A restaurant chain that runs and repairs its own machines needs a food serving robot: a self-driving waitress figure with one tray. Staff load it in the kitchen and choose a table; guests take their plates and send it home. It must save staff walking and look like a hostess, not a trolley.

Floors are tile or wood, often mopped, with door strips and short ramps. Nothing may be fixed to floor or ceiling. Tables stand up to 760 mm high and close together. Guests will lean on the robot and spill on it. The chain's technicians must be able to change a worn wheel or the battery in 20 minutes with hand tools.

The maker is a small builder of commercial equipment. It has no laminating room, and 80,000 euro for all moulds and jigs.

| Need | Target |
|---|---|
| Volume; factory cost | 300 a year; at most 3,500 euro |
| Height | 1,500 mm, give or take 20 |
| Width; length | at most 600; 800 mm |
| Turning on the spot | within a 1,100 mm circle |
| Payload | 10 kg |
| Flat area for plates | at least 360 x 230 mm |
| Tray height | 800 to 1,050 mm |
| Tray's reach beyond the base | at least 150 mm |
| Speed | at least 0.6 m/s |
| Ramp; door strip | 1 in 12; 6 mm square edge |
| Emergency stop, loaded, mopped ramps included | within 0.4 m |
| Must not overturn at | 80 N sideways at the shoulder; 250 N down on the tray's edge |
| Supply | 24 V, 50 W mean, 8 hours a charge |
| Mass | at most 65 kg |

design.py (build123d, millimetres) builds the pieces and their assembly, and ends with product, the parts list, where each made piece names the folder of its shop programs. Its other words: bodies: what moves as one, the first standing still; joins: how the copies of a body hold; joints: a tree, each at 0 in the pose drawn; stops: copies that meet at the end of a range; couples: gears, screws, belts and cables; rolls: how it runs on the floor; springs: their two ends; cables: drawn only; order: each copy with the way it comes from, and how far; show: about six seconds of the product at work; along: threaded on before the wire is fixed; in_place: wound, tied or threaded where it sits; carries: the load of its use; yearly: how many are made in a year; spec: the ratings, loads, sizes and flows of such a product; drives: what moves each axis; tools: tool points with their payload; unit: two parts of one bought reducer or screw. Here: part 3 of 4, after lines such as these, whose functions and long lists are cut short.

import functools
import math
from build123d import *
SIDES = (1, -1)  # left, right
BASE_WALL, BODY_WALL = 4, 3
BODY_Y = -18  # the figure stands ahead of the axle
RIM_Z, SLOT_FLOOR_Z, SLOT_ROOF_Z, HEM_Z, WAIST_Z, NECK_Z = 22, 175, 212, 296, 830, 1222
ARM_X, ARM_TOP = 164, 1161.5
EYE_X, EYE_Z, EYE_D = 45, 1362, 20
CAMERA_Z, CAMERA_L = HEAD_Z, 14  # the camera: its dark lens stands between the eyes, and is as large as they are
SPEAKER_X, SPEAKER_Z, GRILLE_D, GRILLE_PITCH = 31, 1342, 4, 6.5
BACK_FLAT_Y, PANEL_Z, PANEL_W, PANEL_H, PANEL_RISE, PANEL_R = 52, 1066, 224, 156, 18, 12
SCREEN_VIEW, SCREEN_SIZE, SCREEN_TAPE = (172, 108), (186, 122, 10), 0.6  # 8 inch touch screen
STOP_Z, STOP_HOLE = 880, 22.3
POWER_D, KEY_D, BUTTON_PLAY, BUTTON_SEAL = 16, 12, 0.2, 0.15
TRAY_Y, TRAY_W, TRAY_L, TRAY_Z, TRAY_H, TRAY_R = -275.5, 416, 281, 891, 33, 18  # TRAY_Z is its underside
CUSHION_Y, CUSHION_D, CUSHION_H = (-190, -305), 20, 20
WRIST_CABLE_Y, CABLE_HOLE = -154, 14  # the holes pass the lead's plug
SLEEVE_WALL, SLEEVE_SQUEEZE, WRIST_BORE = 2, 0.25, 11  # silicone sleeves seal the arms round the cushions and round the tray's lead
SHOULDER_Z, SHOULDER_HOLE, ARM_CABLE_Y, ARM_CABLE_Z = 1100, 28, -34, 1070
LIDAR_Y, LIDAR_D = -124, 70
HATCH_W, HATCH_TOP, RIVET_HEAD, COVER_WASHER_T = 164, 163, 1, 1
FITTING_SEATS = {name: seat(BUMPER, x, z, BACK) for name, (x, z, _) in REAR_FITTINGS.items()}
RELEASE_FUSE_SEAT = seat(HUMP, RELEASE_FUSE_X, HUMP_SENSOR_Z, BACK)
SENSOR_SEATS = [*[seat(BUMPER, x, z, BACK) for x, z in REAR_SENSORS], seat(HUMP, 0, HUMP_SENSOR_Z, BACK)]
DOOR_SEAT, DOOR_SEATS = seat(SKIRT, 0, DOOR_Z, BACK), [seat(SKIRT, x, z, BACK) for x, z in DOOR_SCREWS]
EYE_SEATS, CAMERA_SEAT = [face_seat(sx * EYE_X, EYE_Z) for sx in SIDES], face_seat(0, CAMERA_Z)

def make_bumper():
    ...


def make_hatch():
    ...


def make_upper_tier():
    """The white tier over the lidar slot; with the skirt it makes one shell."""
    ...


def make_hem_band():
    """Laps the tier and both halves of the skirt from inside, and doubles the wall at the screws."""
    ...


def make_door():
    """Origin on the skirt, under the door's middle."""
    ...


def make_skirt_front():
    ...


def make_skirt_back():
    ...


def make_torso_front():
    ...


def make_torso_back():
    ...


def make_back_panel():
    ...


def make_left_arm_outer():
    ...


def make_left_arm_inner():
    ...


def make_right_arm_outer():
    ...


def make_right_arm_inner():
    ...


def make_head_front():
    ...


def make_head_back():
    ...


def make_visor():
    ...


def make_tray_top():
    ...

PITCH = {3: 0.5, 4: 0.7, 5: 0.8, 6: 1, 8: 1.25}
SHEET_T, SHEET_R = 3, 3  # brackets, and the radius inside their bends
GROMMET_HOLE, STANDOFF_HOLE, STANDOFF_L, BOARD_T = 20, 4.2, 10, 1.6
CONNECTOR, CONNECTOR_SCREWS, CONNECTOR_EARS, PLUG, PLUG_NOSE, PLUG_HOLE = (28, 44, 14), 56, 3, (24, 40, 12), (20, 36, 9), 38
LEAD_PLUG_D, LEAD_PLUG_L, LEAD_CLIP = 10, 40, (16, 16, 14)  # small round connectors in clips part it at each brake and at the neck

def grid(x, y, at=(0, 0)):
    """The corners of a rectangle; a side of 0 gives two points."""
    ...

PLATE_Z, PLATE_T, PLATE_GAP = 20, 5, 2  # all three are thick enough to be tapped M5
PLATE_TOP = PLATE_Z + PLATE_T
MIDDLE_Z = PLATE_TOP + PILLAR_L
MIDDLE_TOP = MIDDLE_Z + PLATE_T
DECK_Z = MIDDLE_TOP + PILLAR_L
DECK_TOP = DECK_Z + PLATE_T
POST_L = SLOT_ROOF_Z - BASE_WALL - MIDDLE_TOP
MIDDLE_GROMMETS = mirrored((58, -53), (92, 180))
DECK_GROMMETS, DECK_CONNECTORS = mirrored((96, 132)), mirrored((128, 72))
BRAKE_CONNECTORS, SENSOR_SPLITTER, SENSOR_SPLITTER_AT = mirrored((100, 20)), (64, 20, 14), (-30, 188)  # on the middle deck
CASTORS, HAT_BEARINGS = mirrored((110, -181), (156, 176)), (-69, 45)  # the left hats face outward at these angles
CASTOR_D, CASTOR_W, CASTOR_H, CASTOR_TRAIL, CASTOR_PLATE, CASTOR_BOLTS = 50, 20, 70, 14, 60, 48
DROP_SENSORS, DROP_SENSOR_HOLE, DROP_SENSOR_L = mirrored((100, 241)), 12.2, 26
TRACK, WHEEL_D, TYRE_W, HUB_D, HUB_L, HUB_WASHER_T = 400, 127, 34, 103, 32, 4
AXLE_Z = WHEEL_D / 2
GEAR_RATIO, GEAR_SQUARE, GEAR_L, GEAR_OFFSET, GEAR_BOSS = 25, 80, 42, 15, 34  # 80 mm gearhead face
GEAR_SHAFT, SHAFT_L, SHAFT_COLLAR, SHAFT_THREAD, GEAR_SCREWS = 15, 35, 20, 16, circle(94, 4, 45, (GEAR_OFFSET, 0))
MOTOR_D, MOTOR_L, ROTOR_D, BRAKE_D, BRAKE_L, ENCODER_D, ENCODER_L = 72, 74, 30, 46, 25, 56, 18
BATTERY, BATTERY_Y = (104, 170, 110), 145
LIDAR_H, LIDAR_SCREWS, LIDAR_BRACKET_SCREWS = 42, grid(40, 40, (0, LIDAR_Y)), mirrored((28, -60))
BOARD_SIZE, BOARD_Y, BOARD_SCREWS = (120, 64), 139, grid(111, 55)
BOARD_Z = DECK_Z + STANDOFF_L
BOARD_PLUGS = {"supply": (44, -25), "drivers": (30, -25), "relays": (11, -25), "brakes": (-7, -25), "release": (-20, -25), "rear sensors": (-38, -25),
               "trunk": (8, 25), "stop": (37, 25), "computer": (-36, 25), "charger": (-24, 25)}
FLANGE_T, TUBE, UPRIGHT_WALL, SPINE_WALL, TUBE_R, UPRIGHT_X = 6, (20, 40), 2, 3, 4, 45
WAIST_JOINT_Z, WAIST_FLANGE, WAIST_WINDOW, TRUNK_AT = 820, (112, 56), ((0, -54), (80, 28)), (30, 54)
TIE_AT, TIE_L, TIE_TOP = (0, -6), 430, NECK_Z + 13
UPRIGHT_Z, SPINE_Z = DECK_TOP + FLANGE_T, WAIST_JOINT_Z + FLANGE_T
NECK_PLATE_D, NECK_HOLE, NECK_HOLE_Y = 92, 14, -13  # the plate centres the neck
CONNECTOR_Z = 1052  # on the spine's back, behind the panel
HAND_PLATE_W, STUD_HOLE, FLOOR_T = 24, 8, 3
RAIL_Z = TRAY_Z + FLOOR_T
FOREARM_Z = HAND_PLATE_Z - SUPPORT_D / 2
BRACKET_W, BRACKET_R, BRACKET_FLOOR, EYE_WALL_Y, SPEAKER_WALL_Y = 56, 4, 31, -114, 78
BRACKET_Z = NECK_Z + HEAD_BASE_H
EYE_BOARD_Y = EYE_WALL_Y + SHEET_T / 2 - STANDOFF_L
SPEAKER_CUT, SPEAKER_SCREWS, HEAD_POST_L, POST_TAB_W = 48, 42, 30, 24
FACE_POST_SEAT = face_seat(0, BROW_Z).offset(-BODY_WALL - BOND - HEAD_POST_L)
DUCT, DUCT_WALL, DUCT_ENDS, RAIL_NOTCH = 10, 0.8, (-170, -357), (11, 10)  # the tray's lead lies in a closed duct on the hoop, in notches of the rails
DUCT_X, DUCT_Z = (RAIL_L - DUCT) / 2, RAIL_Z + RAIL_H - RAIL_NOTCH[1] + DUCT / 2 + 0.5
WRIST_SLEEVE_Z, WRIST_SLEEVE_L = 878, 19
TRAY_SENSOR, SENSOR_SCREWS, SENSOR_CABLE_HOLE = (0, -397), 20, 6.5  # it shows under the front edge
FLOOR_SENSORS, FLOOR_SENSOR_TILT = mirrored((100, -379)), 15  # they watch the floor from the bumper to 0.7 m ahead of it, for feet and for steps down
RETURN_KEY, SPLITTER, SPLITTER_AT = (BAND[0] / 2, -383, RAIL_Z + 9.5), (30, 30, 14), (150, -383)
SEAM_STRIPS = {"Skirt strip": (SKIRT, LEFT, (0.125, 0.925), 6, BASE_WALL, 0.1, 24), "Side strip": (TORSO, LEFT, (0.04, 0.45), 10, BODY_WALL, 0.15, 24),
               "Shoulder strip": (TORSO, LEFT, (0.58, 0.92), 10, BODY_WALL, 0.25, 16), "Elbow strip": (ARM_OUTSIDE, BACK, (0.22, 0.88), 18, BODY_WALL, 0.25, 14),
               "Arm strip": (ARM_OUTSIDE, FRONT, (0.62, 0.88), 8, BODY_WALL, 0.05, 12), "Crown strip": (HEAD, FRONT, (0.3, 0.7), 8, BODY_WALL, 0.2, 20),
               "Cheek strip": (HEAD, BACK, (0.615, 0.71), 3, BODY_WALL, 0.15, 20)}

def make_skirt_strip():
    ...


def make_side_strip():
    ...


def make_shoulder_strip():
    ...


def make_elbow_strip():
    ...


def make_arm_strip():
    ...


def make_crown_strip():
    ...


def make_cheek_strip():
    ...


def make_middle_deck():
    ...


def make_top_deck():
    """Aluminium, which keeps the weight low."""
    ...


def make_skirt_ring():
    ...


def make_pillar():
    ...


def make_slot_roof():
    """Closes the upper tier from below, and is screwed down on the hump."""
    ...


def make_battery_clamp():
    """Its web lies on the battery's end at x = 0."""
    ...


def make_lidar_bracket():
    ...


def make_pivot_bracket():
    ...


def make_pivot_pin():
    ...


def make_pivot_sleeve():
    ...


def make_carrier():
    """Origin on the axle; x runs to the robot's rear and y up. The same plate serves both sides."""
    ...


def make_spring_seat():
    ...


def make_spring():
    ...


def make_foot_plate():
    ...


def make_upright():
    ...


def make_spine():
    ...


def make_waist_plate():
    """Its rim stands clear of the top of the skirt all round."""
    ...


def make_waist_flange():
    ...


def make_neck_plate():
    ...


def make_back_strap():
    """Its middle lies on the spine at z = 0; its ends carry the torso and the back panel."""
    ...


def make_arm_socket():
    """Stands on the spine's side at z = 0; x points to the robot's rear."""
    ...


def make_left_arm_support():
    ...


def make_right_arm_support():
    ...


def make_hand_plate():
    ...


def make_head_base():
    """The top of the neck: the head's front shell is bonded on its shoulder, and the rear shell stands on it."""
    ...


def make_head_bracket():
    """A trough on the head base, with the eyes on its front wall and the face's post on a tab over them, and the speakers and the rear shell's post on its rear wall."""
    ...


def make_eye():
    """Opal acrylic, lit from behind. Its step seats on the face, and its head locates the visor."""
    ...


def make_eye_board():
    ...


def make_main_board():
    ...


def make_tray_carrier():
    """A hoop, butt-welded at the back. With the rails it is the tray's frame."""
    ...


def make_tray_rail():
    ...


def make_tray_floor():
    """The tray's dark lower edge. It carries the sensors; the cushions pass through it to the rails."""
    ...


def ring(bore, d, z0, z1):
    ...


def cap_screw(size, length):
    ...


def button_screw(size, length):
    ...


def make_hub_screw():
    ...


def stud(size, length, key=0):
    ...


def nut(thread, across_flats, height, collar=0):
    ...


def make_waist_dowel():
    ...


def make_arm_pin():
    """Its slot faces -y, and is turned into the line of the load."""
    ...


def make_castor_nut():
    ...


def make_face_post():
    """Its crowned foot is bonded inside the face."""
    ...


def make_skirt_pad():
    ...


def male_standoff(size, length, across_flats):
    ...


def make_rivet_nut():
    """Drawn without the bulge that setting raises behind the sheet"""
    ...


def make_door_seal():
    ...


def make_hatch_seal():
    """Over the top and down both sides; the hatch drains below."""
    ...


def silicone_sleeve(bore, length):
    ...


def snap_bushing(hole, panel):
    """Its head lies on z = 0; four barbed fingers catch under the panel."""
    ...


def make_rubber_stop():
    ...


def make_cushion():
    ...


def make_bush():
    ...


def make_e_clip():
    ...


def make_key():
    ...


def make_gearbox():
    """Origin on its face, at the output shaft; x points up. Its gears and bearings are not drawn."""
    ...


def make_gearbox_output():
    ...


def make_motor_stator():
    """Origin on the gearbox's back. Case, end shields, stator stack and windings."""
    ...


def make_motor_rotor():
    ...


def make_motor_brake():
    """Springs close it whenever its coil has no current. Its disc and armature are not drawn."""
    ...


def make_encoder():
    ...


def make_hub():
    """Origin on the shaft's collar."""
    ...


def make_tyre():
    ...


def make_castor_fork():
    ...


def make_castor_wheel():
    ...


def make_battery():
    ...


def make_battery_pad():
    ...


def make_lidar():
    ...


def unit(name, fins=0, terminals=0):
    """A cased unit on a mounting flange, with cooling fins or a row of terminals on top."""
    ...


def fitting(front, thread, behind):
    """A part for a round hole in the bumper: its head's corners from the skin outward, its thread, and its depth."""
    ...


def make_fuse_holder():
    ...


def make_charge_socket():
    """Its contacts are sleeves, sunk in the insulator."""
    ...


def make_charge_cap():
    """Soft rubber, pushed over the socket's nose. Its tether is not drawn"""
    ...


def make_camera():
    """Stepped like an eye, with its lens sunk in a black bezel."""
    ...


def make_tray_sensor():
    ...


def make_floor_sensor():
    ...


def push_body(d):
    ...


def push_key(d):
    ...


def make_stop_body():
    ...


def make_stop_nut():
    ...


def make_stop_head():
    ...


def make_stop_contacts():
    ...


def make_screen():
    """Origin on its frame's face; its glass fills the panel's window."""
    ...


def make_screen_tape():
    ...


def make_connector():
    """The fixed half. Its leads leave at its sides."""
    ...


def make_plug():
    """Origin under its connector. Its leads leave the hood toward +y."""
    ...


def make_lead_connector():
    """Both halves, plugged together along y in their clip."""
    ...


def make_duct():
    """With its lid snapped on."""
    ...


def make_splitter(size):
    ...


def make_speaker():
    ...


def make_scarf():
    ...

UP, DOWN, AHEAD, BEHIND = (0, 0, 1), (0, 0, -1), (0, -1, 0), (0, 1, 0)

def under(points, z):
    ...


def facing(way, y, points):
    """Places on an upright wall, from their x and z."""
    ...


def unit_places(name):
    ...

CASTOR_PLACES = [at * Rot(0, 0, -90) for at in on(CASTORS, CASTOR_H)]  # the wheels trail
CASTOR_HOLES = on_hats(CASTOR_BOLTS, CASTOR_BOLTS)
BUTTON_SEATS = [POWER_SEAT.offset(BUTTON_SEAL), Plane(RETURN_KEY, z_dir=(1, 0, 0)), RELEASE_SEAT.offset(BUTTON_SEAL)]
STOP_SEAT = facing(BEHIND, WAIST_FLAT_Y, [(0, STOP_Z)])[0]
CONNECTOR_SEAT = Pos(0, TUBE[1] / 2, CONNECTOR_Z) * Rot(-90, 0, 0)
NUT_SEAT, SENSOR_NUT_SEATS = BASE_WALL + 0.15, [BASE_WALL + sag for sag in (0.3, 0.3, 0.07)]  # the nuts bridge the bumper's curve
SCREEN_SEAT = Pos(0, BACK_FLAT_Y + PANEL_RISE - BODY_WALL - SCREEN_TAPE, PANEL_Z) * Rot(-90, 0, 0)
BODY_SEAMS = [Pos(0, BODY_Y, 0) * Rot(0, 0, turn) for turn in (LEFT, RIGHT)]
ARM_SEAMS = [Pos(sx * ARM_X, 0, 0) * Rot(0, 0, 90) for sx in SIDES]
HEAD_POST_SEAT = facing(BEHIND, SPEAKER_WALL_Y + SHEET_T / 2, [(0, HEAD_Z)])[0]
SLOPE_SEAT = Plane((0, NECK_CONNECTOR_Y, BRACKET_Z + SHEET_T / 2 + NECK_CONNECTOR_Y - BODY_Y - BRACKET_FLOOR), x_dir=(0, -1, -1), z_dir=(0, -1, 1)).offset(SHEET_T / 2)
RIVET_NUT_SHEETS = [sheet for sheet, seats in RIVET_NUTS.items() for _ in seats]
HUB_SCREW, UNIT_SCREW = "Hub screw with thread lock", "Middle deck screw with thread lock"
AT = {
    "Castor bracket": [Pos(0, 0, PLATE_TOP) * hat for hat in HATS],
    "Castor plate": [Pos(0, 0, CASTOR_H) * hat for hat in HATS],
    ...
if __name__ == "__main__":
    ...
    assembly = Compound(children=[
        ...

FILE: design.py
        *[at * make_castor_fork() for at in CASTOR_PLACES],  # Castor fork
        *[at * make_castor_wheel() for at in CASTOR_PLACES],  # Castor wheel
        *[at * cap_screw(6, 12) for at in AT["Castor bolt"]],  # Castor bolt
        *[at * make_castor_nut() for at in AT["Castor nut"]],  # Castor nut
        *[at * button_screw(5, 10) for at in AT["Castor bracket screw"]],  # Castor bracket screw
        *[at * make_pivot_bracket() for at in AT["Pivot bracket"]],  # Pivot bracket
        *[at * button_screw(5, 10) for at in AT["Pivot bracket screw"]],  # Pivot bracket screw
        *[at * make_pivot_pin() for at in AT["Pivot pin"]],  # Pivot pin
        *[at * make_e_clip() for at in AT["Pivot clip"]],  # Pivot clip
        *[at * make_pivot_sleeve() for at in AT["Pivot sleeve"]],  # Pivot sleeve
        *[at * make_bush() for at in AT["Outer bush"] + AT["Inner bush"]],  # Pivot bush
        *[at * make_carrier() for at in AT["Carrier"]],  # Carrier
        *[at * make_gearbox() for at in AT["Gearbox"]],  # Gearbox
        *[at * make_gearbox_output() for at in AT["Gearbox"]],  # Gearbox output
        *[at * make_motor_stator() for at in AT["Motor"]],  # Motor stator
        *[at * make_motor_rotor() for at in AT["Motor"]],  # Motor rotor
        *[at * make_motor_brake() for at in AT["Motor brake"]],  # Motor brake
        *[at * make_encoder() for at in AT["Encoder"]],  # Encoder
        *[at * button_screw(5, 20) for at in AT["Gearbox screw"]],  # Gearbox screw
        *[at * make_key() for at in AT["Wheel key"]],  # Wheel key
        *[at * make_hub() for at in AT["Hub"]],  # Hub
        *[at * make_tyre() for at in AT["Hub"]],  # Tyre
        *[at * ring(6.4, 25, 0, HUB_WASHER_T) for at in AT["Hub washer"]],  # Hub washer
        *[at * make_hub_screw() for at in AT[HUB_SCREW]],  # Hub screw with thread lock
        *[at * make_spring() for at in AT["Spring"]],  # Spring
        *[at * make_spring_seat() for at in AT["Spring seat"]],  # Spring seat
        *[at * cap_screw(5, 20) for at in AT["Lower seat screw"]],  # Lower seat screw
        *[at * cap_screw(5, 20) for at in AT["Upper seat screw"]],  # Upper seat screw
        *[at * make_rubber_stop() for at in AT["Rubber stop"]],  # Rubber stop
        *[at * button_screw(5, 12) for at in AT["Rubber stop screw"]],  # Rubber stop screw
        Pos(0, BATTERY_Y, PLATE_TOP) * make_battery(),  # Battery-1
        *[at * make_battery_pad() for at in AT["Battery pad"]],  # Battery pad
        *[at * make_battery_clamp() for at in AT["Battery clamp"]],  # Battery clamp
        *[at * button_screw(5, 10) for at in AT["Battery clamp screw"]],  # Battery clamp screw
        unit_places("Charge diode")[0] * unit("Charge diode", terminals=2),  # Charge diode-1
        *[at * button_screw(4, 8) for at in AT["Diode screw"]],  # Diode screw
        *[at * make_pillar() for at in AT["Pillar"]],  # Pillar
        *[at * button_screw(8, 25) for at in AT["Pillar screw"][:4]],  # Pillar screw
        *[at * stud(8, 35) for at in AT["Pillar stud"]],  # Pillar stud
        Pos(0, 0, MIDDLE_Z) * make_middle_deck(),  # Middle deck-1
        *[at * snap_bushing(GROMMET_HOLE, PLATE_T) for at in AT["Grommet"]],  # Grommet
        *[at * make_lead_connector() for at in AT["Brake connector"]],  # Brake connector
        Pos(*SENSOR_SPLITTER_AT, MIDDLE_TOP) * make_splitter(SENSOR_SPLITTER),  # Sensor splitter-1
        *[at * unit("Motor driver", fins=7) for at in unit_places("Motor driver")],  # Motor driver
        *[at * unit("Motor relay", terminals=2) for at in unit_places("Motor relay")],  # Motor relay
        unit_places("Terminal block")[0] * unit("Terminal block", terminals=6),  # Terminal block-1
        unit_places("Converter")[0] * unit("Converter", fins=5),  # Converter-1
        *[at * button_screw(4, 10) for at in AT[UNIT_SCREW]],  # Middle deck screw with thread lock
        Pos(0, 0, MIDDLE_TOP) * make_lidar_bracket(),  # Lidar bracket-1
        Pos(0, LIDAR_Y, MIDDLE_TOP + SHEET_T) * make_lidar(),  # Lidar-1
        *[at * button_screw(3, 8) for at in AT["Lidar screw"]],  # Lidar screw
        *[at * button_screw(5, 10) for at in AT["Lidar bracket screw"]],  # Lidar bracket screw
        *[at * male_standoff(5, POST_L, 8) for at in AT["Cover post"]],  # Cover post
        Pos(0, 0, 0) * make_bumper(),  # Bumper-1
        *[at * make_rivet_nut() for at in AT["Rivet nut"]],  # Rivet nut
        Pos(0, 0, 0) * make_hatch(),  # Hatch-1
        Pos(0, 0, 0) * make_hatch_seal(),  # Hatch seal-1
        *[at * ring(5.3, 10, 0, COVER_WASHER_T) for at in AT["Hatch washer"]],  # Hatch washer
        *[at * button_screw(5, 20) for at in AT["Hatch screw"]],  # Hatch screw
        FITTING_SEATS["breaker"].location * fitting([(15, 0), (15, 3, 0.5), (8, 3), (8, 9, 0.5), (0, 9)], 12, 40),  # Circuit breaker-1
        FITTING_SEATS["fuse"].location * make_fuse_holder(),  # Fuse holder-1
        FITTING_SEATS["charge fuse"].location * make_fuse_holder(),  # Charge fuse holder-1
        RELEASE_FUSE_SEAT.location * make_fuse_holder(),  # Release fuse holder-1
        *[at * nut(12, 14, 3) for at in AT["Fitting nut"]],  # Fitting nut
        FITTING_SEATS["charge"].location * make_charge_socket(),  # Charge socket-1
        FITTING_SEATS["charge"].location * make_charge_cap(),  # Charge socket cap-1
        FITTING_SEATS["charge"].location * Pos(0, 0, -NUT_SEAT - 3) * nut(16, 18, 3),  # Charge socket nut-1
        *[at * fitting([(23, 0), (23, 2, 1), (16, 2), (16, 1), (0, 1)], 18, 22) for at in AT["Rear sensor"]],  # Rear sensor
        *[at * nut(18, 21, 4) for at in AT["Rear sensor nut"]],  # Rear sensor nut
        Pos(0, 0, SLOT_ROOF_Z) * make_slot_roof(),  # Slot roof-1
        Pos(0, 0, 0) * make_upper_tier(),  # Upper tier-1
        *[at * cap_screw(5, 16) for at in AT["Cover screw"]],  # Cover screw
        Pos(0, 0, DECK_Z) * make_top_deck(),  # Top deck-1
        *[at * snap_bushing(PLUG_HOLE, PLATE_T) for at in AT["Deck grommet"]],  # Deck grommet
        *[at * make_connector() for at in AT["Deck connector"]],  # Deck connector
        *[at * make_plug() for at in AT["Deck connector"]],  # Deck plug
        Pos(0, 0, DECK_TOP) * make_skirt_ring(),  # Skirt ring-1
        *[at * button_screw(5, 10) for at in AT["Ring screw"]],  # Ring screw
        *[at * make_skirt_pad() for at in AT["Skirt pad"]],  # Skirt pad
        unit_places("Computer")[0] * unit("Computer", fins=12),  # Computer-1
        unit_places("Amplifier")[0] * unit("Amplifier", fins=4),  # Amplifier-1
        *[at * button_screw(4, 10) for at in AT["Top deck screw"]],  # Top deck screw
        *[at * ring(3, STANDOFF_HOLE, 0, STANDOFF_L) for at in AT["Board standoff"]],  # Board standoff
        Pos(0, BOARD_Y, BOARD_Z) * make_main_board(),  # Main board-1
        *[at * button_screw(3, 8) for at in AT["Board screw"]],  # Board screw
        Pos(0, 0, DECK_TOP) * make_foot_plate(),  # Foot plate-1
        *[at * button_screw(8, 25) for at in AT["Pillar screw"][4:]],  # Foot screw
        *[at * make_upright() for at in AT["Upright"]],  # Upright
        Pos(0, 0, WAIST_JOINT_Z - FLANGE_T) * make_waist_plate(),  # Waist plate-1
        *[at * make_waist_dowel() for at in AT["Waist dowel"]],  # Waist dowel
        Pos(*TIE_AT, TIE_TOP) * stud(8, TIE_L),  # Tie rod-1
        under([TIE_AT], WAIST_JOINT_Z - FLANGE_T)[0] * nut(8, 13, 6.8),  # Tie rod nut-1
        Pos(0, 0, 0) * make_skirt_front(),  # Skirt front-1
        Pos(0, 0, 0) * make_skirt_back(),  # Skirt back-1
        *[at * make_skirt_strip() for at in BODY_SEAMS],  # Skirt strip
        Pos(0, 0, 0) * make_hem_band(),  # Hem band-1
        *[at * button_screw(5, 25) for at in AT["Skirt screw"]],  # Skirt screw
        DOOR_SEAT.location * make_door(),  # Door-1
        DOOR_SEAT.location * make_door_seal(),  # Door seal-1
        *[at * ring(5.3, 10, 0, COVER_WASHER_T) for at in AT["Door washer"]],  # Door washer
        *[at * button_screw(5, 20) for at in AT["Door screw"]],  # Door screw
        Pos(0, 0, WAIST_JOINT_Z) * make_waist_flange(),  # Waist flange-1
        Pos(*TRUNK_AT, WAIST_JOINT_Z) * snap_bushing(PLUG_HOLE, FLANGE_T),  # Waist grommet-1
        Pos(0, 0, SPINE_Z) * make_spine(),  # Spine-1
        *[at * make_back_strap() for at in AT["Back strap"]],  # Back strap
        *[at * make_arm_socket() for at in AT["Arm socket"]],  # Arm socket

        Pos(0, BODY_Y, NECK_Z - FLANGE_T) * make_neck_plate(),  # Neck plate-1
        Pos(0, BODY_Y + NECK_HOLE_Y, NECK_Z) * snap_bushing(NECK_HOLE, FLANGE_T),  # Neck grommet-1
        Pos(*TIE_AT, NECK_Z) * ring(8.4, 16, 0, 1.6),  # Tie rod washer-1
        Pos(*TIE_AT, NECK_Z + 1.6) * nut(8, 13, 6.8, 2.4),  # Tie rod lock nut-1
        CONNECTOR_SEAT * make_connector(),  # Waist connector-1
        CONNECTOR_SEAT * make_plug(),  # Waist plug-1
        *[at * button_screw(3, 8) for at in AT["Connector screw"]],  # Connector screw
        Pos(0, 0, 0) * make_torso_front(),  # Torso front-1
        Pos(0, 0, 0) * make_torso_back(),  # Torso back-1
        *[at * make_side_strip() for at in BODY_SEAMS],  # Side strip
        *[at * make_shoulder_strip() for at in BODY_SEAMS],  # Shoulder strip
        STOP_SEAT * make_stop_body(),  # Emergency stop body-1
        STOP_SEAT * make_stop_head(),  # Emergency stop head-1
        STOP_SEAT * Pos(0, 0, 2 - BODY_WALL) * make_stop_nut(),  # Emergency stop nut-1
        STOP_SEAT * make_stop_contacts(),  # Emergency stop contacts-1
        AT["Push button"][0] * push_body(POWER_D),  # Power button-1
        AT["Push button"][0] * push_key(POWER_D),  # Power button cap-1
        AT["Button nut"][0] * nut(POWER_D, 19, 3),  # Power button nut-1
        AT["Push button"][1] * push_body(KEY_D),  # Return key-1
        AT["Push button"][1] * push_key(KEY_D),  # Return key cap-1
        AT["Push button"][2] * push_body(KEY_D),  # Brake release key-1
        AT["Push button"][2] * push_key(KEY_D),  # Brake release key cap-1
        *[at * nut(KEY_D, 14, 3) for at in AT["Button nut"][1:]],  # Push button nut
        *[at * male_standoff(4, PANEL_RISE - BODY_WALL, 7) for at in AT["Panel post"]],  # Panel post
        Pos(0, BACK_FLAT_Y, PANEL_Z) * Rot(-90, 0, 0) * make_back_panel(),  # Back panel-1
        SCREEN_SEAT * make_screen_tape(),  # Screen tape-1
        SCREEN_SEAT * make_screen(),  # Touch screen-1
        *[at * button_screw(4, 10) for at in AT["Panel screw"]],  # Panel screw
        Pos(ARM_X, 0, 0) * make_left_arm_support(),  # Left arm support-1
        Pos(-ARM_X, 0, 0) * make_right_arm_support(),  # Right arm support-1
        *[at * make_arm_pin() for at in AT["Arm pin"]],  # Arm pin
        *[at * stud(6, 6, 3) for at in AT["Arm set screw"]],  # Arm set screw
        *[at * make_hand_plate() for at in AT["Hand plate"]],  # Hand plate
        Pos(ARM_X, 0, 0) * make_left_arm_outer(),  # Left arm outer-1
        Pos(ARM_X, 0, 0) * make_left_arm_inner(),  # Left arm inner-1
        Pos(-ARM_X, 0, 0) * make_right_arm_outer(),  # Right arm outer-1
        Pos(-ARM_X, 0, 0) * make_right_arm_inner(),  # Right arm inner-1
        *[at * make_elbow_strip() for at in ARM_SEAMS],  # Elbow strip
        *[at * make_arm_strip() for at in ARM_SEAMS],  # Arm strip
        *[at * make_cushion() for at in AT["Cushion"]],  # Cushion
        *[at * silicone_sleeve(CUSHION_D, CUSHION_H - FLOOR_T) for at in AT["Cushion"]],  # Cushion sleeve
        Pos(0, TRAY_Y, RAIL_Z) * make_tray_carrier(),  # Tray carrier-1
        Pos(0, TRAY_Y, TRAY_Z) * make_tray_floor(),  # Tray floor-1
        *[at * make_tray_rail() for at in AT["Tray rail"]],  # Tray rail
        *[at * ring(6.4, 10, 0, 1) for at in AT["Tray washer"]],  # Tray washer
        *[at * button_screw(6, 8) for at in AT["Tray screw"]],  # Tray screw
        Pos(*TRAY_SENSOR, TRAY_Z) * make_tray_sensor(),  # Tray sensor-1
        *[at * make_floor_sensor() for at in AT["Floor sensor"]],  # Floor sensor
        *[at * button_screw(3, 8) for at in AT["Sensor screw"]],  # Sensor screw
        Pos(ARM_X, WRIST_CABLE_Y, WRIST_SLEEVE_Z) * silicone_sleeve(WRIST_BORE, WRIST_SLEEVE_L),  # Wrist sleeve-1
        Pos(DUCT_X, DUCT_ENDS[0], DUCT_Z) * make_duct(),  # Cable duct-1
        Pos(*SPLITTER_AT, RAIL_Z) * make_splitter(SPLITTER),  # Cable splitter-1
        Pos(0, TRAY_Y, TRAY_Z + TRAY_H) * make_tray_top(),  # Tray top-1
        Pos(0, BODY_Y, NECK_Z) * make_head_base(),  # Head base-1
        *[at * cap_screw(5, 25) for at in AT["Neck screw"]],  # Neck screw
        Pos(0, BODY_Y, BRACKET_Z) * make_head_bracket(),  # Head bracket-1
        *[at * button_screw(4, 10) for at in AT["Head bracket screw"]],  # Head bracket screw
        *[at * ring(3, STANDOFF_HOLE, 0, STANDOFF_L) for at in AT["Eye standoff"]],  # Eye standoff
        facing(BEHIND, EYE_WALL_Y + SHEET_T / 2, [(0, CAMERA_Z)])[0] * snap_bushing(CABLE_HOLE, SHEET_T),  # Head grommet-1
        SLOPE_SEAT.location * make_lead_connector(),  # Neck connector-1
        *[at * make_eye_board() for at in AT["Eye board"]],  # Eye board
        *[at * button_screw(3, 8) for at in AT["Eye board screw"]],  # Eye board screw
        *[at * make_speaker() for at in AT["Speaker"]],  # Speaker
        *[at * button_screw(3, 8) for at in AT["Speaker screw"]],  # Speaker screw
        HEAD_POST_SEAT * male_standoff(5, HEAD_POST_L, 8),  # Head post-1
        HEAD_POST_SEAT * Pos(0, 0, -SHEET_T - 4.7) * nut(5, 8, 4.7),  # Head post nut-1
        Pos(0, 0, 0) * make_head_front(),  # Head front-1
        BODY_SEAMS[0] * make_crown_strip(),  # Crown strip-1
        *[at * make_cheek_strip() for at in BODY_SEAMS],  # Cheek strip
        FACE_POST_SEAT.location * make_face_post(),  # Face post-1
        FACE_POST_SEAT.location * Pos(0, 0, -SHEET_T) * Rot(180, 0, 0) * button_screw(5, 10),  # Face screw-1
        Pos(0, 0, 0) * make_head_back(),  # Head back-1
        HEAD_POST_SEAT * Pos(0, 0, HEAD_POST_L + BODY_WALL + 0.25) * button_screw(5, 10),  # Head screw-1
        Pos(0, 0, 0) * make_visor(),  # Visor-1
        *[at * make_eye() for at in AT["Eye"]],  # Eye
        CAMERA_SEAT.location * make_camera(),  # Camera-1
        Pos(0, 0, 0) * make_scarf(),  # Scarf-1
    ])


# ================================ Product ================================

def made(material, finish, *names, **more):
    return {name: {"folder": name.lower().replace(" ", "_"), "material": material, "finish": finish, **more} for name in names}


def standard(code, *names):
    return {name: {"bought": code} for name in names}


def bought(what, material, finish, grams, *threads, **more):
    return {"bought": what, "material": material, "finish": finish, "grams": grams, **({"threads": list(threads)} if threads else {}), **more}


def thread(male, d, z0, z1, at=(0, 0), pitch=None):
    return {"male": male, "d": d, "pitch": pitch or PITCH[d], "from": [*at, z0], "to": [*at, z1]}


def copies(name, *numbers):
    return [f"{name}-{k}" for k in numbers or range(1, len(AT[name]) + 1)]


def of_side(k, *names):
    """The copies that belong to the left (1) or right (2) drive."""
    return [f"{name}-{(k - 1) * count + j + 1}" for name in names for count in [4 if name == "Gearbox screw" else 1] for j in range(count)]


def put(what, way=None, travel=30):
    return {"put": [what] if isinstance(what, str) else what, **({"from": [round(v, 4) for v in way], "travel": travel} if way else {})}


def put_along(name, way=1, travel=30):
    """Each copy comes along its own axis."""
    return [put(copy, Plane(at).z_dir * way, travel) for copy, at in zip(copies(name), AT[name])]


def put_rivet_nuts(sheet):
    return [step for step, place in zip(put_along("Rivet nut"), RIVET_NUT_SHEETS) if place == sheet]


def put_by(what, *moves):
    """It comes in by several straight moves, listed from its place outward."""
    return {"put": [what], "path": [[round(v, 2) for v in move] for move in moves]}


def group(name, *steps):
    return {"group": name, "steps": list(steps)}


def cable(d, colour, *corners, start="frame"):
    """A cable along straight runs, bent at 3.5 diameters round each corner."""
    points = [Vector(corner) for corner in corners]
    ways = [(b - a).normalized() for a, b in zip(points, points[1:])]
    through = [(points[0], ways[0])]
    for corner, before, after in zip(points[1:], ways, ways[1:]):
        short = 3.5 * d * math.tan(math.radians(before.get_angle(after)) / 2)
        through += [(corner - before * short, before), (corner + after * short, after)]
    through.append((points[-1], ways[-1]))
    return {"d": d, "finish": f"{colour} plastic",
            "through": [["frame" if k else start, [round(v, 2) for v in at], [round(v, 3) for v in way]] for k, (at, way) in enumerate(through)]}


def to_board(plug, height, dx=0):
    """The last corners of a cable that comes down into a plug of the main board."""
    x, y = BOARD_PLUGS[plug]
    return (x + dx, BOARD_Y + y, height), (x + dx, BOARD_Y + y, BOARD_Z + BOARD_T + 1)


def to_deck_plug(sx, lane, low):
    """The last corners of a lead that rises through a bushing of the top deck into the plug beside it. Six lanes lie in two rows."""
    (x, y), (plug_x, plug_y) = DECK_GROMMETS[0], DECK_CONNECTORS[0]
    across, row = 8 * (lane % 3 - 1), SIDES[lane // 3]
    z, end = DECK_TOP + CONNECTOR_EARS + CONNECTOR[2] + PLUG[2] / 2 + 3 * row, plug_y + PLUG[1] / 2
    return [(sx * (u + across), v, w) for u, v, w in ((x, y + 5 * row, low), (x, y + 5 * row, z + 12), (plug_x, end + 28 + 3 * row, z), (plug_x, end, z))]


def from_deck(sx, lane, high):
    """The first corners of a lead that leaves the inner side of a deck connector and rises over the foot plate."""
    x, y, z = DECK_CONNECTORS[0][0] - CONNECTOR[0] / 2, DECK_CONNECTORS[0][1] - 19 + 4.5 * lane, DECK_TOP + 11
    return (sx * x, y, z), (sx * (x - 16), y, z), (sx * 70, y, high)


def to_waist_plug(dx, dy, x, y):
    """The last corners of a lead that climbs through the waist's bushing, off its middle by dx and dy, into the plug at x and y."""
    at_x, at_y = TRUNK_AT[0] + dx, TRUNK_AT[1] + dy
    return (at_x, at_y, 740), (at_x, at_y, 930), (x, y, 985), (x, y, CONNECTOR_Z - PLUG[1] / 2)


def from_waist(sx, z, out):
    """The first corners of a lead that leaves a side of the waist connector."""
    y = TUBE[1] / 2 + CONNECTOR_EARS + CONNECTOR[2] / 2
    return (sx * CONNECTOR[0] / 2, y, z), (sx * out, y, z)


def from_neck(way, dy=0, dz=0):
    """The first corners of a lead that leaves an end of the neck connector."""
    middle = SLOPE_SEAT.origin + SLOPE_SEAT.z_dir * LEAD_CLIP[2] / 2 + (0, dy, dz)
    return [tuple(middle + (way * out, 0, 0)) for out in (LEAD_PLUG_L / 2, LEAD_PLUG_L / 2 + 18)]


def to_splitter(port, high):
    """The last corners of a lead that comes down into the sensor splitter."""
    x, y = SENSOR_SPLITTER_AT[0] + 10 * port - 25, SENSOR_SPLITTER_AT[1] - 4
    return (x, y, high), (x, y, MIDDLE_TOP + SENSOR_SPLITTER[2])


def behind(place, depth):
    return tuple(place.origin - place.z_dir * depth)


GEARMOTOR = "brushless DC motor 24 V 60 W 3000 rpm with 25:1 spur gearbox, 15 mm keyed shaft, spring-applied brake 0.15 N m 24 V 4 W and 500-line encoder"
DRIVE_WHEEL = "drive wheel 127 x 34, non-marking polyurethane on an aluminium hub, 15 mm keyed bore, 100 kg"
CASTOR = "short-trail swivel castor, top plate 60 x 60, 50 x 20 rubber, 40 kg"
STOP_BUTTON = "emergency stop button 22 mm, 30 mm head, twist release, 2 NC"
PUSH_BUTTON = "panel push button 12 mm, momentary, raised, 2 A, IP65"
POWER_SWITCH = "panel push switch 16 mm, latching, raised, 5 A 30 V DC, IP65"
CHARGE_SOCKET = "round panel socket 16 mm, 3 female contacts, 7 A, with tethered rubber cap"
CONNECTOR_PAIR = "keyed and coded connector pair, 30 poles, 5 A, latching, with mounting ears"
DRIVE_SIDES = ((1, "left", 1), (2, "right", -1))  # number of its copies, name, way out
CUSHION_SLEEVES = copies("Cushion sleeve", 1, 2, 3, 4)


def cover_steps(cover, out):
    """Its seal and washers are stuck on first."""
    return [group(cover.lower(), put(f"{cover}-1"), put([f"{cover} seal-1", *copies(f"{cover} washer")], -Vector(out), 30)), put(f"@{cover.lower()}", out, 20), *put_along(f"{cover} screw")]


def drive_steps(k, side, sx):
    out, inward = (sx, 0, 0), (-sx, 0, 0)
    return [
        group(f"{side} drive", put(f"Carrier-{k}"), put(f"Pivot sleeve-{k}", out, 45), put(f"Pivot bush-{k}", out, 15), put(f"Pivot bush-{k + 2}", inward, 15),
              put(of_side(k, "Gearbox", "Gearbox output", "Motor stator", "Motor rotor", "Motor brake", "Encoder"), inward, 40), put(of_side(k, "Gearbox screw"), out),
              put(f"Wheel key-{k}", UP, 10), put(of_side(k, "Hub", "Tyre"), out, 30), put(f"Hub washer-{k}", out, 5), put(f"{HUB_SCREW}-{k}", out),
              put(f"Spring seat-{k}", UP, 5), put(f"Lower seat screw-{k}", UP)),
        put(f"@{side} drive", UP, 130), put(f"Pivot pin-{k}", out, 80), put(f"Pivot clip-{k}", (0, sx, 0), 15)]


def castor_steps(k):
    """The fork is swivelled out of each bolt's way; with the fork as drawn, the bolts come up beside it."""
    four = range(4 * k - 3, 4 * k + 1)
    beside = [min(map(Vector, grid(CASTOR_BOLTS, CASTOR_BOLTS, CASTORS[k - 1])), key=lambda p: (p - CASTOR_HOLES[j - 1]).length) - CASTOR_HOLES[j - 1] for j in four]
    return [group(f"hat {k}", put(f"Castor bracket-{k}"), put(copies("Castor nut", *four), UP, 15)), put(f"@hat {k}", UP, 40), put(copies("Castor bracket screw", *four), UP),
            put([f"Castor {part}-{k}" for part in ("plate", "fork", "wheel")], DOWN, 75),
            *[put_by(f"Castor bolt-{j}", (0, 0, -12.5), step, (0, 0, -60)) for j, step in zip(four, beside)]]


def arm_steps(k, side, sx):
    name, out = side.capitalize(), (sx, 0, 0)
    return [group(f"{side} arm", put(f"{name} arm support-1"), put(f"Hand plate-{k}", UP, 10), put(f"{name} arm inner-1", (-sx, 0, 0), 170),
                  put(of_side(k, "Elbow strip", "Arm strip"), out, 30), put(f"{name} arm outer-1", out, 40)),
            put(f"@{side} arm", out, 140)]


# Supply rails
#   24 V, battery: lithium pack with its own protection -> circuit breaker 15 A, which is also the isolator; 1.5 mm2.
#   24 V, drives: breaker -> terminal block -> the contacts of both motor relays in series (30 A) -> two motor drivers, 5 A each at the motors' peak; 1.5 mm2.
#   24 V, control: breaker -> fuse 5 A -> terminal block -> power button -> converter, 2.8 A, and main board, 0.6 A; 0.75 mm2. With the button out, nothing draws current.
#   24 V, release: breaker -> terminal block -> fuse 1 A -> brake release key -> main board -> both brakes, 0.35 A.
#   12 V, 5 A: converter -> computer (and from it the lidar, the screen and the camera) and amplifier.
#   5 V, 1 A: regulator on the main board -> controller, eight obstacle and floor sensors, both eyes.
#   Charging, 29 V and 5 A: charge socket -> blocking diode -> fuse 6.3 A -> the pack's charge port, so the socket is dead until the charger is in;
#       its third contact tells the main board so, which then keeps the relays open.
# Stop circuit: each NC contact of the stop button feeds the coil of one relay, in a lead of their own; the first also feeds both brakes, 0.17 A each. Every coil has its MOSFET.
#   The controller reads both loops and the relays' mirror contacts, and closes the MOSFETs only if they agree, after a reset on the screen.
# Brakes: springs close them when the stop button is pressed or the supply fails, with no help from drivers or controller. 3.75 N m at each wheel make 118 N, which stop
#   the loaded robot from 0.7 m/s in 0.14 m, and in 0.26 m down a dry ramp of 1 in 12. It takes ramps at 0.3 m/s, and then stops in 0.33 m even on mopped tile (friction 0.25).
#   In service the drivers brake, at 0.8 m/s2, and keep to 0.7 m/s of the 0.8 that the gearing gives.
#   While the release key is held they are open, and the robot rolls with about 25 N: with the stop button pressed, the power button out or the 5 A fuse blown.
#   The key can't feed the relays. The controller shuts down with a tenth of the charge left, so the key works on a flat pack too.
# Motors and encoders: each to its driver, through the middle deck's front grommets; each brake to its own connector on that deck. The drivers take
#   their commands and give the odometry over RS-485 to the main board, which talks to the computer over a serial line.
#   The base has no contact edge: the computer stops the drives on a jolt at its motion sensor, or when the drivers' current rises where the map has no ramp or door strip.
# Rear sensors, drop sensors: each plugs into the splitter on the middle deck. The robot backs at 0.2 m/s at most, and stops within 40 when a drop sensor loses the floor.
# All that comes from the base ends in the two deck plugs, which are coded, and goes on from their connectors:
#   left: supply, relays, drivers and left brake to the main board, power button and release key to the waist plug;
#   right: sensor splitter, charger's pin and right brake to the main board, 12 V and lidar to the computer.
# All that climbs the column ends in the waist plug, behind the back panel: the main board's trunk, stop and release leads, the buttons' feeds, the computer's USB
#   for screen and camera, and the amplifier's lead. From its connector leads go to the three buttons, the screen, the tray and the neck connector.
# Return key, tray sensor, floor sensors: to the splitter in the tray, whose lead is pulled through the left arm by a cord, and plugs in at both ends.
# Eyes, camera, speakers: to the neck connector, whose plug passes the neck's bushing. There are no fans. No two plugs of the main board are alike.
# A lead of several cores is drawn as one, to one terminal; the plugs at units and boards, bridges and the ties to pillars and frame are not drawn
def cables():
    motor_z, tray_z, neck_y, (split_x, split_y) = AXLE_Z + GEAR_OFFSET, RAIL_Z + 10, BODY_Y + NECK_HOLE_Y, SPLITTER_AT
    breaker, fuse, charge_fuse, charge = FITTING_SEATS.values()
    release_out = RELEASE_FUSE_SEAT.shift_origin(RELEASE_FUSE_SEAT.origin - RELEASE_FUSE_SEAT.x_dir * 3.5)
    runs = [
        cable(3, "red", (47, 235, 105), (64, 235, 105), (64, 196, 125), behind(breaker, 60), behind(breaker, 40)),
        cable(3, "red", behind(breaker.shift_origin(breaker.origin + breaker.x_dir * -3), 40), (108, 195, 125), (108, 200, 88), behind(fuse, 32)),
        cable(3, "red", behind(breaker.shift_origin(breaker.origin + breaker.x_dir * 3), 40), (97, 180, 125), (97, 180, 214), (21, 171, 214), (21, 171, 170)),
        cable(3, "red", behind(fuse, 32), (88, 180, 88), (88, 180, 200), (35, 170, 200), (35, 170, 170)),
        cable(3, "black", (47, 235, 99), (68, 235, 99), (68, 177, 110), (92, 176, 135), (92, 176, 196), (-7, 165, 205), (-7, 165, 170)),
        cable(4, "black", behind(charge, 16), behind(charge, 50), (-132, 100, 110), (-132, 100, 37)),
        cable(4, "black", (-118, 100, 37), (-118, 100, 85), (-96, 150, 88), behind(charge_fuse, 50), behind(charge_fuse, 32)),
        cable(4, "black", behind(charge_fuse.shift_origin(charge_fuse.origin - charge_fuse.x_dir * 5.5), 28), (-86, 236, 104), (-47, 235, 104)),
        cable(3, "red", (21, 160, 170), (21, 160, 214), (47, 110, 214), (47, 110, 188)),
        cable(3, "red", (25, 110, 188), (25, 110, 208), (-25, 110, 208), (-25, 110, 188)),
        cable(4, "black", (-21, 165, 170), (-21, 165, 201), (-98, 150, 201), (-98, 120, 170), (-120, 120, 170)),
        cable(3, "grey", (36, 120, 194), (36, 120, 230), (-36, 120, 230), (-36, 120, 194)),
        cable(3, "grey", (33, 0, 190), (33, 0, 210), (-33, 0, 210), (-33, 0, 190)),
        cable(2.5, "red", (21, 165.5, 170), (21, 165.5, 188), behind(RELEASE_FUSE_SEAT, 50), behind(RELEASE_FUSE_SEAT, 32)),
        cable(3, "grey", behind(SENSOR_SEATS[2], 22), *to_splitter(5, 188)),
        # From the base into the deck plugs
        cable(4, "black", (7, 170, 170), (7, 170, 250), *to_deck_plug(1, 0, 250)),
        cable(4, "red", (35, 159, 170), (35, 159, 238), *to_deck_plug(1, 1, 238)),
        cable(2.5, "red", behind(release_out, 32), behind(release_out, 66), (46, 176, 226), *to_deck_plug(1, 2, 226)),
        cable(4, "grey", (36, 102, 194), (36, 102, 244), *to_deck_plug(1, 3, 244)),
        cable(3, "grey", (43, 45, 190), (43, 45, 232), (60, 112, 232), *to_deck_plug(1, 4, 232)),
        cable(4, "grey", *to_splitter(0, 250)[::-1], *to_deck_plug(-1, 0, 250)),
        cable(2, "grey", behind(charge, 16), behind(charge, 30), (-96, 178, 125), (-96, 178, 238), *to_deck_plug(-1, 1, 238)),
        cable(4, "black", (-120, 108, 172), (-102, 108, 172), *to_deck_plug(-1, 4, 215)),
        cable(3, "grey", (0, LIDAR_Y + LIDAR_D / 2, 166), (0, -58, 166), (0, -45, 240), (-55, 112, 244), *to_deck_plug(-1, 3, 244)),
        # On the top deck
        cable(4, "black", *from_deck(1, 5, 326), *to_board("supply", 326)),
        cable(3, "grey", *from_deck(1, 4, 331), *to_board("drivers", 331)),
        cable(4, "grey", *from_deck(1, 3, 336), *to_board("relays", 336)),
        cable(2, "grey", *from_deck(-1, 5, 336), *to_board("charger", 336)),
        cable(4, "grey", *from_deck(-1, 4, 328), *to_board("rear sensors", 328)),
        cable(3, "grey", *from_deck(-1, 1, 324), (0, 45, 324), (0, -40, 318), (0, -72, 318)),
        cable(4, "black", *from_deck(-1, 0, 316), (-16, 38, 316), (-16, -40, 310), (-16, -72, 310)),
        cable(3, "black", (40, -72, 308), (40, -30, 308), (108, -30, 305)),
        cable(3, "grey", (50, -72, 320), (50, -34, 320), (138, -24, 330), (138, -24, 311)),
        cable(3, "grey", (-45, -72, 315), (-45, -45, 315), (-80, 0, 350), *to_board("computer", 350)),
        # Up the column into the waist plug
        cable(7, "black", *to_board("trunk", 370)[::-1], (22, 48, 480), *to_waist_plug(-6, -6, -8, 41)),
        cable(5, "yellow", *to_board("stop", 370)[::-1], (30, 58, 480), *to_waist_plug(-5, 3, -1, 45.5)),
        cable(2.5, "red", *to_board("release", 370)[::-1], (20, 66, 480), *to_waist_plug(-4, 9, -6, 47)),
        cable(5, "red", *from_deck(1, 0, 370), (42, 44, 480), *to_waist_plug(2, -8, 1, 40)),
        cable(6, "black", (-29, -100, 329), (-29, -100, 380), (0, 0, 480), (0, 62, 600), *to_waist_plug(8, -2, 8, 41)),
        cable(3, "grey", (128, 6, 311), (128, 6, 350), (60, 58, 480), *to_waist_plug(3, 6, 5, 46.5)),
        # In the torso, the left arm and the tray
        cable(5, "yellow", *from_waist(-1, 1037, 36), (-36, 3, 1010), (-36, 3, 920), (-38, 55, STOP_Z), (-10, 55, STOP_Z)),
        cable(4, "red", *from_waist(-1, 1050, 48), (-48, 3, 1015), (-48, 3, 945), (-18, 30, 930), behind(BUTTON_SEATS[0], 1.5 * POWER_D + 5)),
        cable(3, "red", *from_waist(-1, 1063, 58), (-58, 10, 1015), (-58, 10, 950), behind(BUTTON_SEATS[2], 1.5 * KEY_D + 20), behind(BUTTON_SEATS[2], 1.5 * KEY_D + 5)),
        cable(5, "black", *from_waist(1, 1037, 62), (62, SCREEN_SEAT.position.Y - SCREEN_SIZE[2], 1037)),
        cable(4, "grey", *from_waist(1, 1050, 45), (100, ARM_CABLE_Y, ARM_CABLE_Z), (ARM_X, ARM_CABLE_Y, ARM_CABLE_Z), (ARM_X, -26, FOREARM_Z + 13),
              (ARM_X, WRIST_CABLE_Y, FOREARM_Z + 13), (ARM_X, WRIST_CABLE_Y, DUCT_Z), (DUCT_X, WRIST_CABLE_Y, DUCT_Z), (DUCT_X, split_y + 12, DUCT_Z), (split_x + 15, split_y + 12, tray_z)),
        cable(2.5, "grey", (split_x + 15, RETURN_KEY[1], RETURN_KEY[2]), behind(BUTTON_SEATS[1], 1.5 * KEY_D + 5)),
        *[cable(2.5, "grey", (split_x - 15, y, tray_z), (x + 20, y, tray_z), (x, at, tray_z), (x, at, TRAY_Z)) for (x, at), y in zip((*FLOOR_SENSORS, TRAY_SENSOR), (split_y + 6, split_y - 4, split_y - 12))],
        # To the head, and in it
        cable(4, "grey", *from_waist(1, 1064, 30), (30, -30, 1064), (0, neck_y, 1150), (0, neck_y, 1258), (-38, 0, 1264), *from_neck(-1)[::-1]),
        cable(3, "grey", *from_neck(1, 2, 0), (SPEAKER_X, 20, SPEAKER_Z - 10), (SPEAKER_X, 47.5, SPEAKER_Z - 10)),
        cable(3, "grey", (SPEAKER_X, 47.5, SPEAKER_Z + 10), (SPEAKER_X, 28, SPEAKER_Z + 10), (-SPEAKER_X, 28, SPEAKER_Z + 10), (-SPEAKER_X, 47.5, SPEAKER_Z + 10)),
        cable(3, "black", *from_neck(1, -0.5, 2), (0, -85, CAMERA_Z + 1.5), (0, CAMERA_SEAT.origin.Y + CAMERA_L, CAMERA_Z + 1.5))]
    for k, side, sx in DRIVE_SIDES:
        (x, y), (rear_x, rear_y), (brake_x, brake_y), (drop_x, drop_y) = *MIDDLE_GROMMETS[:2], BRAKE_CONNECTORS[0], DROP_SENSORS[0]
        brake_z, brake_end = MIDDLE_TOP + LEAD_CLIP[2] / 2, LEAD_PLUG_L / 2
        runs += [
            cable(6, "black", (sx * (x + 3), -MOTOR_D / 2, motor_z), (sx * (x + 3), -85, motor_z), (sx * (x + 3), -85, 112), (sx * (x + 3), y, 135), (sx * (x + 3), y, 181), (sx * (x + 3), -28, 181),
                  start=f"{side} carrier"),
            cable(4, "grey", (sx * 18, -ENCODER_D / 2, motor_z), (sx * 18, -75, motor_z), (sx * (x - 4), y + 2, 125), (sx * (x - 4), y + 2, 178), (sx * (x - 8), -28, 178), start=f"{side} carrier"),
            cable(3, "black", (sx * 40, -BRAKE_D / 2, motor_z), (sx * 40, -80, motor_z), (sx * (x - 3), y - 4, 120), (sx * (x - 3), y - 4, 200), (sx * brake_x, -16, 200),
                  (sx * brake_x, -16, brake_z), (sx * brake_x, brake_y - brake_end, brake_z), start=f"{side} carrier"),
            cable(3, "black", (sx * brake_x, brake_y + brake_end, brake_z), (sx * brake_x, 56, brake_z), (sx * 104, 56, 226), *to_deck_plug(sx, 5, 226)),
            cable(3, "black", *from_deck(sx, 2, 342), *to_board("brakes", 342, sx * 2.5)),
            cable(3, "red", (-47, 110 - sx * 6, 188), (-47, 110 - sx * 6, 216), (sx * 55, 87, 216), (sx * 55, 87, 178), (sx * 55, 68, 178)),
            cable(3, "black", (-35, 165 + sx * 5, 170), (-35, 165 + sx * 5, 222), (sx * 66, 135, 222), (sx * 66, 135, 168), (sx * 66, 68, 168)),
            cable(3, "grey", behind(SENSOR_SEATS[k - 1], 22), behind(SENSOR_SEATS[k - 1], 42), (sx * (rear_x + 3), rear_y + 4, 125), (sx * (rear_x + 3), rear_y + 4, 202),
                  *to_splitter(2.5 + sx / 2, 202)),
            cable(2.5, "grey", (sx * drop_x, drop_y, PLATE_Z + DROP_SENSOR_L), (sx * drop_x, drop_y, 62), (sx * (rear_x - 1), rear_y + 5, 80), (sx * (rear_x - 1), rear_y + 5, 195),
                  *to_splitter(2.5 + 1.5 * sx, 195)),
            cable(2.5, "grey", *from_neck(1, sx * 1.3 - 1, -1.5 - sx / 2), (sx * 2.5, -85, CAMERA_Z - 2), (sx * 2.5, EYE_BOARD_Y - 3.5, CAMERA_Z - 2), (sx * 14, EYE_BOARD_Y - 3.5, EYE_Z),
                  (sx * 25, EYE_BOARD_Y - 3.5, EYE_Z))]
    return runs


product = {
    "name": "Restaurant food serving robot",
    "yearly": 300,
    "pieces": {
        **made("ABS", "white paint", "Bumper", "Hatch", "Slot roof", "Upper tier", "Torso front", "Torso back", "Back panel", "Left arm outer", "Left arm inner",
               "Right arm outer", "Right arm inner", "Head front", "Head back"),
        **made("ABS", "#1468d0 paint", "Skirt front", "Skirt back", "Door"),
        **made("ABS", "#262422 plastic", "Tray top", "Tray floor"),
        **made("ABS", "white plastic", "Hem band", *SEAM_STRIPS),
        **made("acrylic", "black plastic", "Visor"),
        **made("acrylic", "white plastic", "Eye"),
        **made("mild steel S235", "dark grey paint", "Bottom plate", "Middle deck", "Counterweight", "Carrier", "Pivot sleeve", "Foot plate", "Upright", "Waist plate",
               "Waist flange", "Spine", "Back strap", "Arm socket", "Neck plate", "Hand plate"),
        **made("structural steel S355", "dark grey paint", "Left arm support", "Right arm support"),
        **made("mild steel S235", "zinc steel", "Castor bracket", "Pivot bracket", "Battery clamp", "Lidar bracket", "Skirt ring"),
        **made("free-cutting steel 11SMnPb30", "zinc steel", "Pillar"),
        **made("steel C45", "zinc steel", "Pivot pin"),
        **made("aluminium 6061-T6", "white paint", "Head base"),
        **made("aluminium 5052-H32", "aluminium", "Head bracket", "Top deck"),
        **made("stainless steel 304", "stainless steel", "Tray carrier", "Tray rail"),
        **made("acetal (POM)", "black plastic", "Spring seat"),
        **made("spring steel", "blackened steel", "Spring"),
        **made("FR4", "green", "Main board", "Eye board"),
        **standard("ISO7380 M3x8", "Lidar screw", "Board screw", "Connector screw", "Sensor screw", "Eye board screw", "Speaker screw"),
        **standard("ISO7380 M4x8", "Diode screw"),
        **standard("ISO7380 M4x10", UNIT_SCREW, "Top deck screw", "Panel screw", "Head bracket screw"),
        **standard("ISO7380 M5x10", "Castor bracket screw", "Pivot bracket screw", "Battery clamp screw", "Lidar bracket screw", "Ring screw", "Head screw", "Face screw"),
        **standard("ISO7380 M5x12", "Rubber stop screw", "Glide screw"),
        **standard("ISO7380 M5x20", "Hatch screw", "Door screw", "Gearbox screw"),
        **standard("ISO7380 M5x25", "Skirt screw"),
        **standard("ISO7380 M6x8", "Tray screw"),
        **standard("ISO7380 M8x25", "Pillar screw", "Foot screw", "Counterweight screw"),
        **standard("ISO4762 M5x16", "Cover screw"),
        **standard("ISO4762 M5x20", "Lower seat screw", "Upper seat screw"),
        **standard("ISO4762 M5x25", "Neck screw"),
        **standard("ISO4762 M6x12", "Castor bolt"),
        **standard("ISO4017 M6x25", HUB_SCREW),
        **standard("ISO4026 M6x6", "Arm set screw"),
        **standard("ISO4032 M5", "Head post nut"),
        **standard("CLINCH M6", "Castor nut"),
        **standard(f"ROD M8x{TIE_L}", "Tie rod"),
        **standard("ISO4032 M8", "Tie rod nut"),
        **standard("ISO7040 M8", "Tie rod lock nut"),
        **standard("ISO7089 M8", "Tie rod washer"),
        **standard("NYLON M5", "Hatch washer", "Door washer"),
        **standard("ISO2338 6x12", "Waist dowel"),
        **standard("FOOT 10x3", "Skirt pad"),
        **standard("ROD M8x35", "Pillar stud"),
        **standard("DIN6799 8", "Pivot clip"),
        **standard("STANDOFF M3x10", "Board standoff", "Eye standoff"),
        "Hub washer": bought("thick shaft end washer for M6, 6.4 x 25 x 4, zinc steel", "zinc steel", "zinc steel", 14.4),
        "Tray washer": bought("ribbed safety washer for M6, 6.4 x 10 x 1", "spring steel", "zinc steel", 0.4),
        "Arm pin": bought("slotted spring pin ISO 8752 6 x 30, heavy duty, 26.04 kN", "spring steel", "oiled spring steel", 3.9),
        "Wheel key": bought("parallel key DIN6885 A 5 x 5 x 16, steel C45", "steel C45", "bright steel", 2.9),
        "Pivot bush": bought("flanged plain bush 10 x 12 x 10, flange 18, plastic", "filled pa6 with solid lubricant", "dark grey plastic", 0.7),
        "Rubber stop": bought("rubber foot 25 x 20, screw hole M5, 14 kg", "rubber", "black rubber", 9.5),
        "Glide": bought("screw-on nylon glide 30 x 12, screw hole M5, 100 kg", "PA6", "white plastic", 6.6),
        "Rear glide": bought("screw-on nylon glide 30 x 10, screw hole M5, 100 kg", "PA6", "white plastic", 5.7),
        "Cushion sleeve": bought("silicone tube 20 x 2, 17 long", "silicone", "white rubber", 2.7),
        "Wrist sleeve": bought("silicone tube 11 x 2, 19 long", "silicone", "white rubber", 1.8),
        "Door seal": bought("self-adhesive soft EPDM foam tape 6 x 3, 730 long", "foam", "black rubber", 1.8),
        "Hatch seal": bought("self-adhesive soft EPDM foam tape 6 x 3, 410 long", "foam", "black rubber", 1),
        "Cable duct": bought("self-adhesive mini trunking 10 x 10 with snap lid, 187 long", "PVC", "white plastic", 8),
        "Cushion": bought("rubber buffer mount 20 x 20 M6, stud 18 mm and tapped hole", "rubber bonded to steel", "black rubber", 20,
                          thread(True, 6, 0, -18), thread(False, 6, CUSHION_H, CUSHION_H - 6.5)),
        **{name: bought(f"nylon snap bushing for a {hole} mm hole, {panel} mm panel", "PA6", "black plastic", grams, flexible=True) for name, hole, panel, grams in (
            ("Grommet", GROMMET_HOLE, PLATE_T, 1.2), ("Deck grommet", PLUG_HOLE, PLATE_T, 2.4), ("Head grommet", CABLE_HOLE, SHEET_T, 0.6),
            ("Waist grommet", PLUG_HOLE, FLANGE_T, 2.5), ("Neck grommet", NECK_HOLE, FLANGE_T, 0.8))},
        "Battery pad": bought("self-adhesive rubber strip 12 x 3, 60 long", "rubber", "black rubber", 2.6),
        "Screen tape": bought("double-sided acrylic foam tape, 6 wide, 0.6 thick", "foam", "black rubber", 1.5),
        "Rivet nut": bought("blind rivet nut M5, flat head, sheet 3-5.5, steel", "zinc steel", "zinc steel", 2.2, thread(False, 5, -9, -14.5)),
        "Cover post": bought("male-female hexagon standoff M5 x 50 + 8, 8 across flats, brass", "brass", "brass", 23, thread(True, 5, 0, -8), thread(False, 5, POST_L, POST_L - 10)),
        "Head post": bought("male-female hexagon standoff M5 x 30 + 8, 8 across flats, brass", "brass", "brass", 13.5, thread(True, 5, 0, -8),
                            thread(False, 5, HEAD_POST_L, HEAD_POST_L - 10)),
        "Face post": bought("bonding standoff M5 x 30 on a 20 mm foot, stainless", "stainless steel 304", "stainless steel", 16, thread(False, 5, 0, 12)),
        "Panel post": bought("male-female hexagon standoff M4 x 15 + 8, 7 across flats, brass", "brass", "brass", 5.4, thread(True, 4, 0, -8), thread(False, 4, 15, 7)),
        "Castor plate": bought(CASTOR, "zinc steel", "zinc steel", 86),
        "Castor fork": bought(CASTOR, "zinc steel", "zinc steel", 93),
        "Castor wheel": bought(CASTOR, "rubber", "grey", 33),
        "Gearbox": bought(GEARMOTOR, "die-cast aluminium", "grey paint", 620, *[thread(False, 5, 0, -12, at) for at in GEAR_SCREWS]),
        "Gearbox output": bought(GEARMOTOR, "steel", "bright steel", 125, thread(False, 6, SHAFT_L, SHAFT_L - SHAFT_THREAD)),
        "Motor stator": bought(GEARMOTOR, "steel and copper", "black paint", 1000),
        "Motor rotor": bought(GEARMOTOR, "steel and magnets", "bright steel", 230),
        "Motor brake": bought(GEARMOTOR, "steel and copper", "zinc steel", 250),
        "Encoder": bought(GEARMOTOR, "PC", "black plastic", 50),
        "Hub": bought(DRIVE_WHEEL, "aluminium", "aluminium", 255),
        "Tyre": bought(DRIVE_WHEEL, "polyurethane rubber", "grey rubber", 170),
        "Battery": bought("lithium-ion battery pack 24 V 20 Ah with protection board and thermistor", "ABS", "#2a4d8f plastic", 3400),
        "Motor driver": bought("brushless motor driver 24 V 10 A with inrush limiter, encoder input and RS-485", "aluminium", "black paint", 220),
        "Motor relay": bought("power relay with mirror contact, coil 24 V 1.5 W, contacts 30 A 30 V DC, flange mount", "PBT", "black plastic", 85),
        "Charge diode": bought("blocking diode module 60 V 10 A, low loss, flange mount", "aluminium", "black paint", 40),
        "Terminal block": bought("barrier terminal block, 6 poles, 25 A", "PA6", "grey plastic", 60),

        "Converter": bought("DC-DC converter 24 V to 12 V 5 A", "aluminium", "aluminium", 110),
        "Computer": bought("fanless navigation computer 12 V 15 W, 4 GB, with motion sensor and wireless", "aluminium", "dark grey paint", 450),
        "Amplifier": bought("audio amplifier module 12 V, 2 x 5 W", "aluminium", "black paint", 60),
        "Lidar": bought("scanning lidar 15 m, 5 V 2 W", "PC", "black plastic", 190, *[thread(False, 3, 0, 6, (x, y - LIDAR_Y)) for x, y in LIDAR_SCREWS]),
        "Circuit breaker": bought("thermal circuit breaker 15 A, push-pull, 12 mm neck", "PA6", "black plastic", 20, thread(True, 12, 0, -12, pitch=1)),
        "Fuse holder": bought("panel fuse holder 12 mm with 5 A fuse", "PBT", "black plastic", 10, thread(True, 12, 0, -12, pitch=1)),
        "Charge fuse holder": bought("panel fuse holder 12 mm with 6.3 A fuse", "PBT", "black plastic", 10, thread(True, 12, 0, -12, pitch=1)),
        "Release fuse holder": bought("panel fuse holder 12 mm with 1 A fuse", "PBT", "black plastic", 10, thread(True, 12, 0, -12, pitch=1)),
        "Fitting nut": bought("panel nut M12 x 1", "brass", "nickel", 1.2, thread(False, 12, 0, 3, pitch=1)),
        "Charge socket": bought(CHARGE_SOCKET, "zinc alloy", "nickel", 14, thread(True, 16, 0, -12, pitch=1)),
        "Charge socket cap": bought(CHARGE_SOCKET, "rubber", "black rubber", 1.3),
        "Charge socket nut": bought("panel nut M16 x 1", "brass", "nickel", 2, thread(False, 16, 0, 3, pitch=1)),
        "Rear sensor": bought("ultrasonic obstacle sensor M18, 5 V", "ABS", "white plastic", 15, thread(True, 18, 0, -12, pitch=1)),
        "Rear sensor nut": bought("panel nut M18 x 1", "PA6", "black plastic", 1, thread(False, 18, 0, 4, pitch=1)),
        "Drop sensor": bought("infrared floor sensor M12 with background suppression, 10 to 50 mm, 5 V, switch output", "PBT", "black plastic", 8, thread(True, 12, 0, -12, pitch=1)),
        "Camera": bought("flush-mount USB camera, 16 mm barrel, 5 V 1 W", "ABS", "black plastic", 6),
        "Tray sensor": bought("ultrasonic obstacle sensor 5 V, 60 degree beam", "ABS", "black plastic", 16, *[thread(False, 3, 0, -8, at) for at in grid(SENSOR_SCREWS, 0)]),
        "Floor sensor": bought("time-of-flight sensor 5 V, 8 x 8 zones over 45 degrees, 4 m, switch output", "ABS", "black plastic", 6,
                               *[thread(False, 3, 0, -8, at) for at in grid(SENSOR_SCREWS, 0)]),
        "Cable splitter": bought("sealed sensor cable splitter, 4 ports, self-adhesive", "ABS", "grey plastic", 14),
        "Sensor splitter": bought("sealed sensor cable splitter, 6 ports, self-adhesive", "ABS", "grey plastic", 20),
        **{f"{place} {half}": bought(CONNECTOR_PAIR, "PA6", finish, grams) for place in ("Deck", "Waist") for half, finish, grams in (
            ("connector", "white plastic", 20), ("plug", "grey plastic", 18))},
        "Brake connector": bought("keyed round connector pair, 10 across, 2 poles, 3 A, in a self-adhesive clip", "PA6", "black plastic", 8),
        "Neck connector": bought("keyed round connector pair, 10 across, 8 poles, 1.5 A, in a self-adhesive clip", "PA6", "black plastic", 9),
        "Touch screen": bought("capacitive touch screen 8 inch, 800 x 1280, USB, 5 V 4 W", "glass", "black", 330),
        "Speaker": bought("loudspeaker 52 mm square, 8 ohm, 5 W", "zinc steel", "black paint", 106),
        "Emergency stop body": bought(STOP_BUTTON, "PA6", "yellow plastic", 14, thread(True, 22, -13, -0.5, pitch=1.5)),
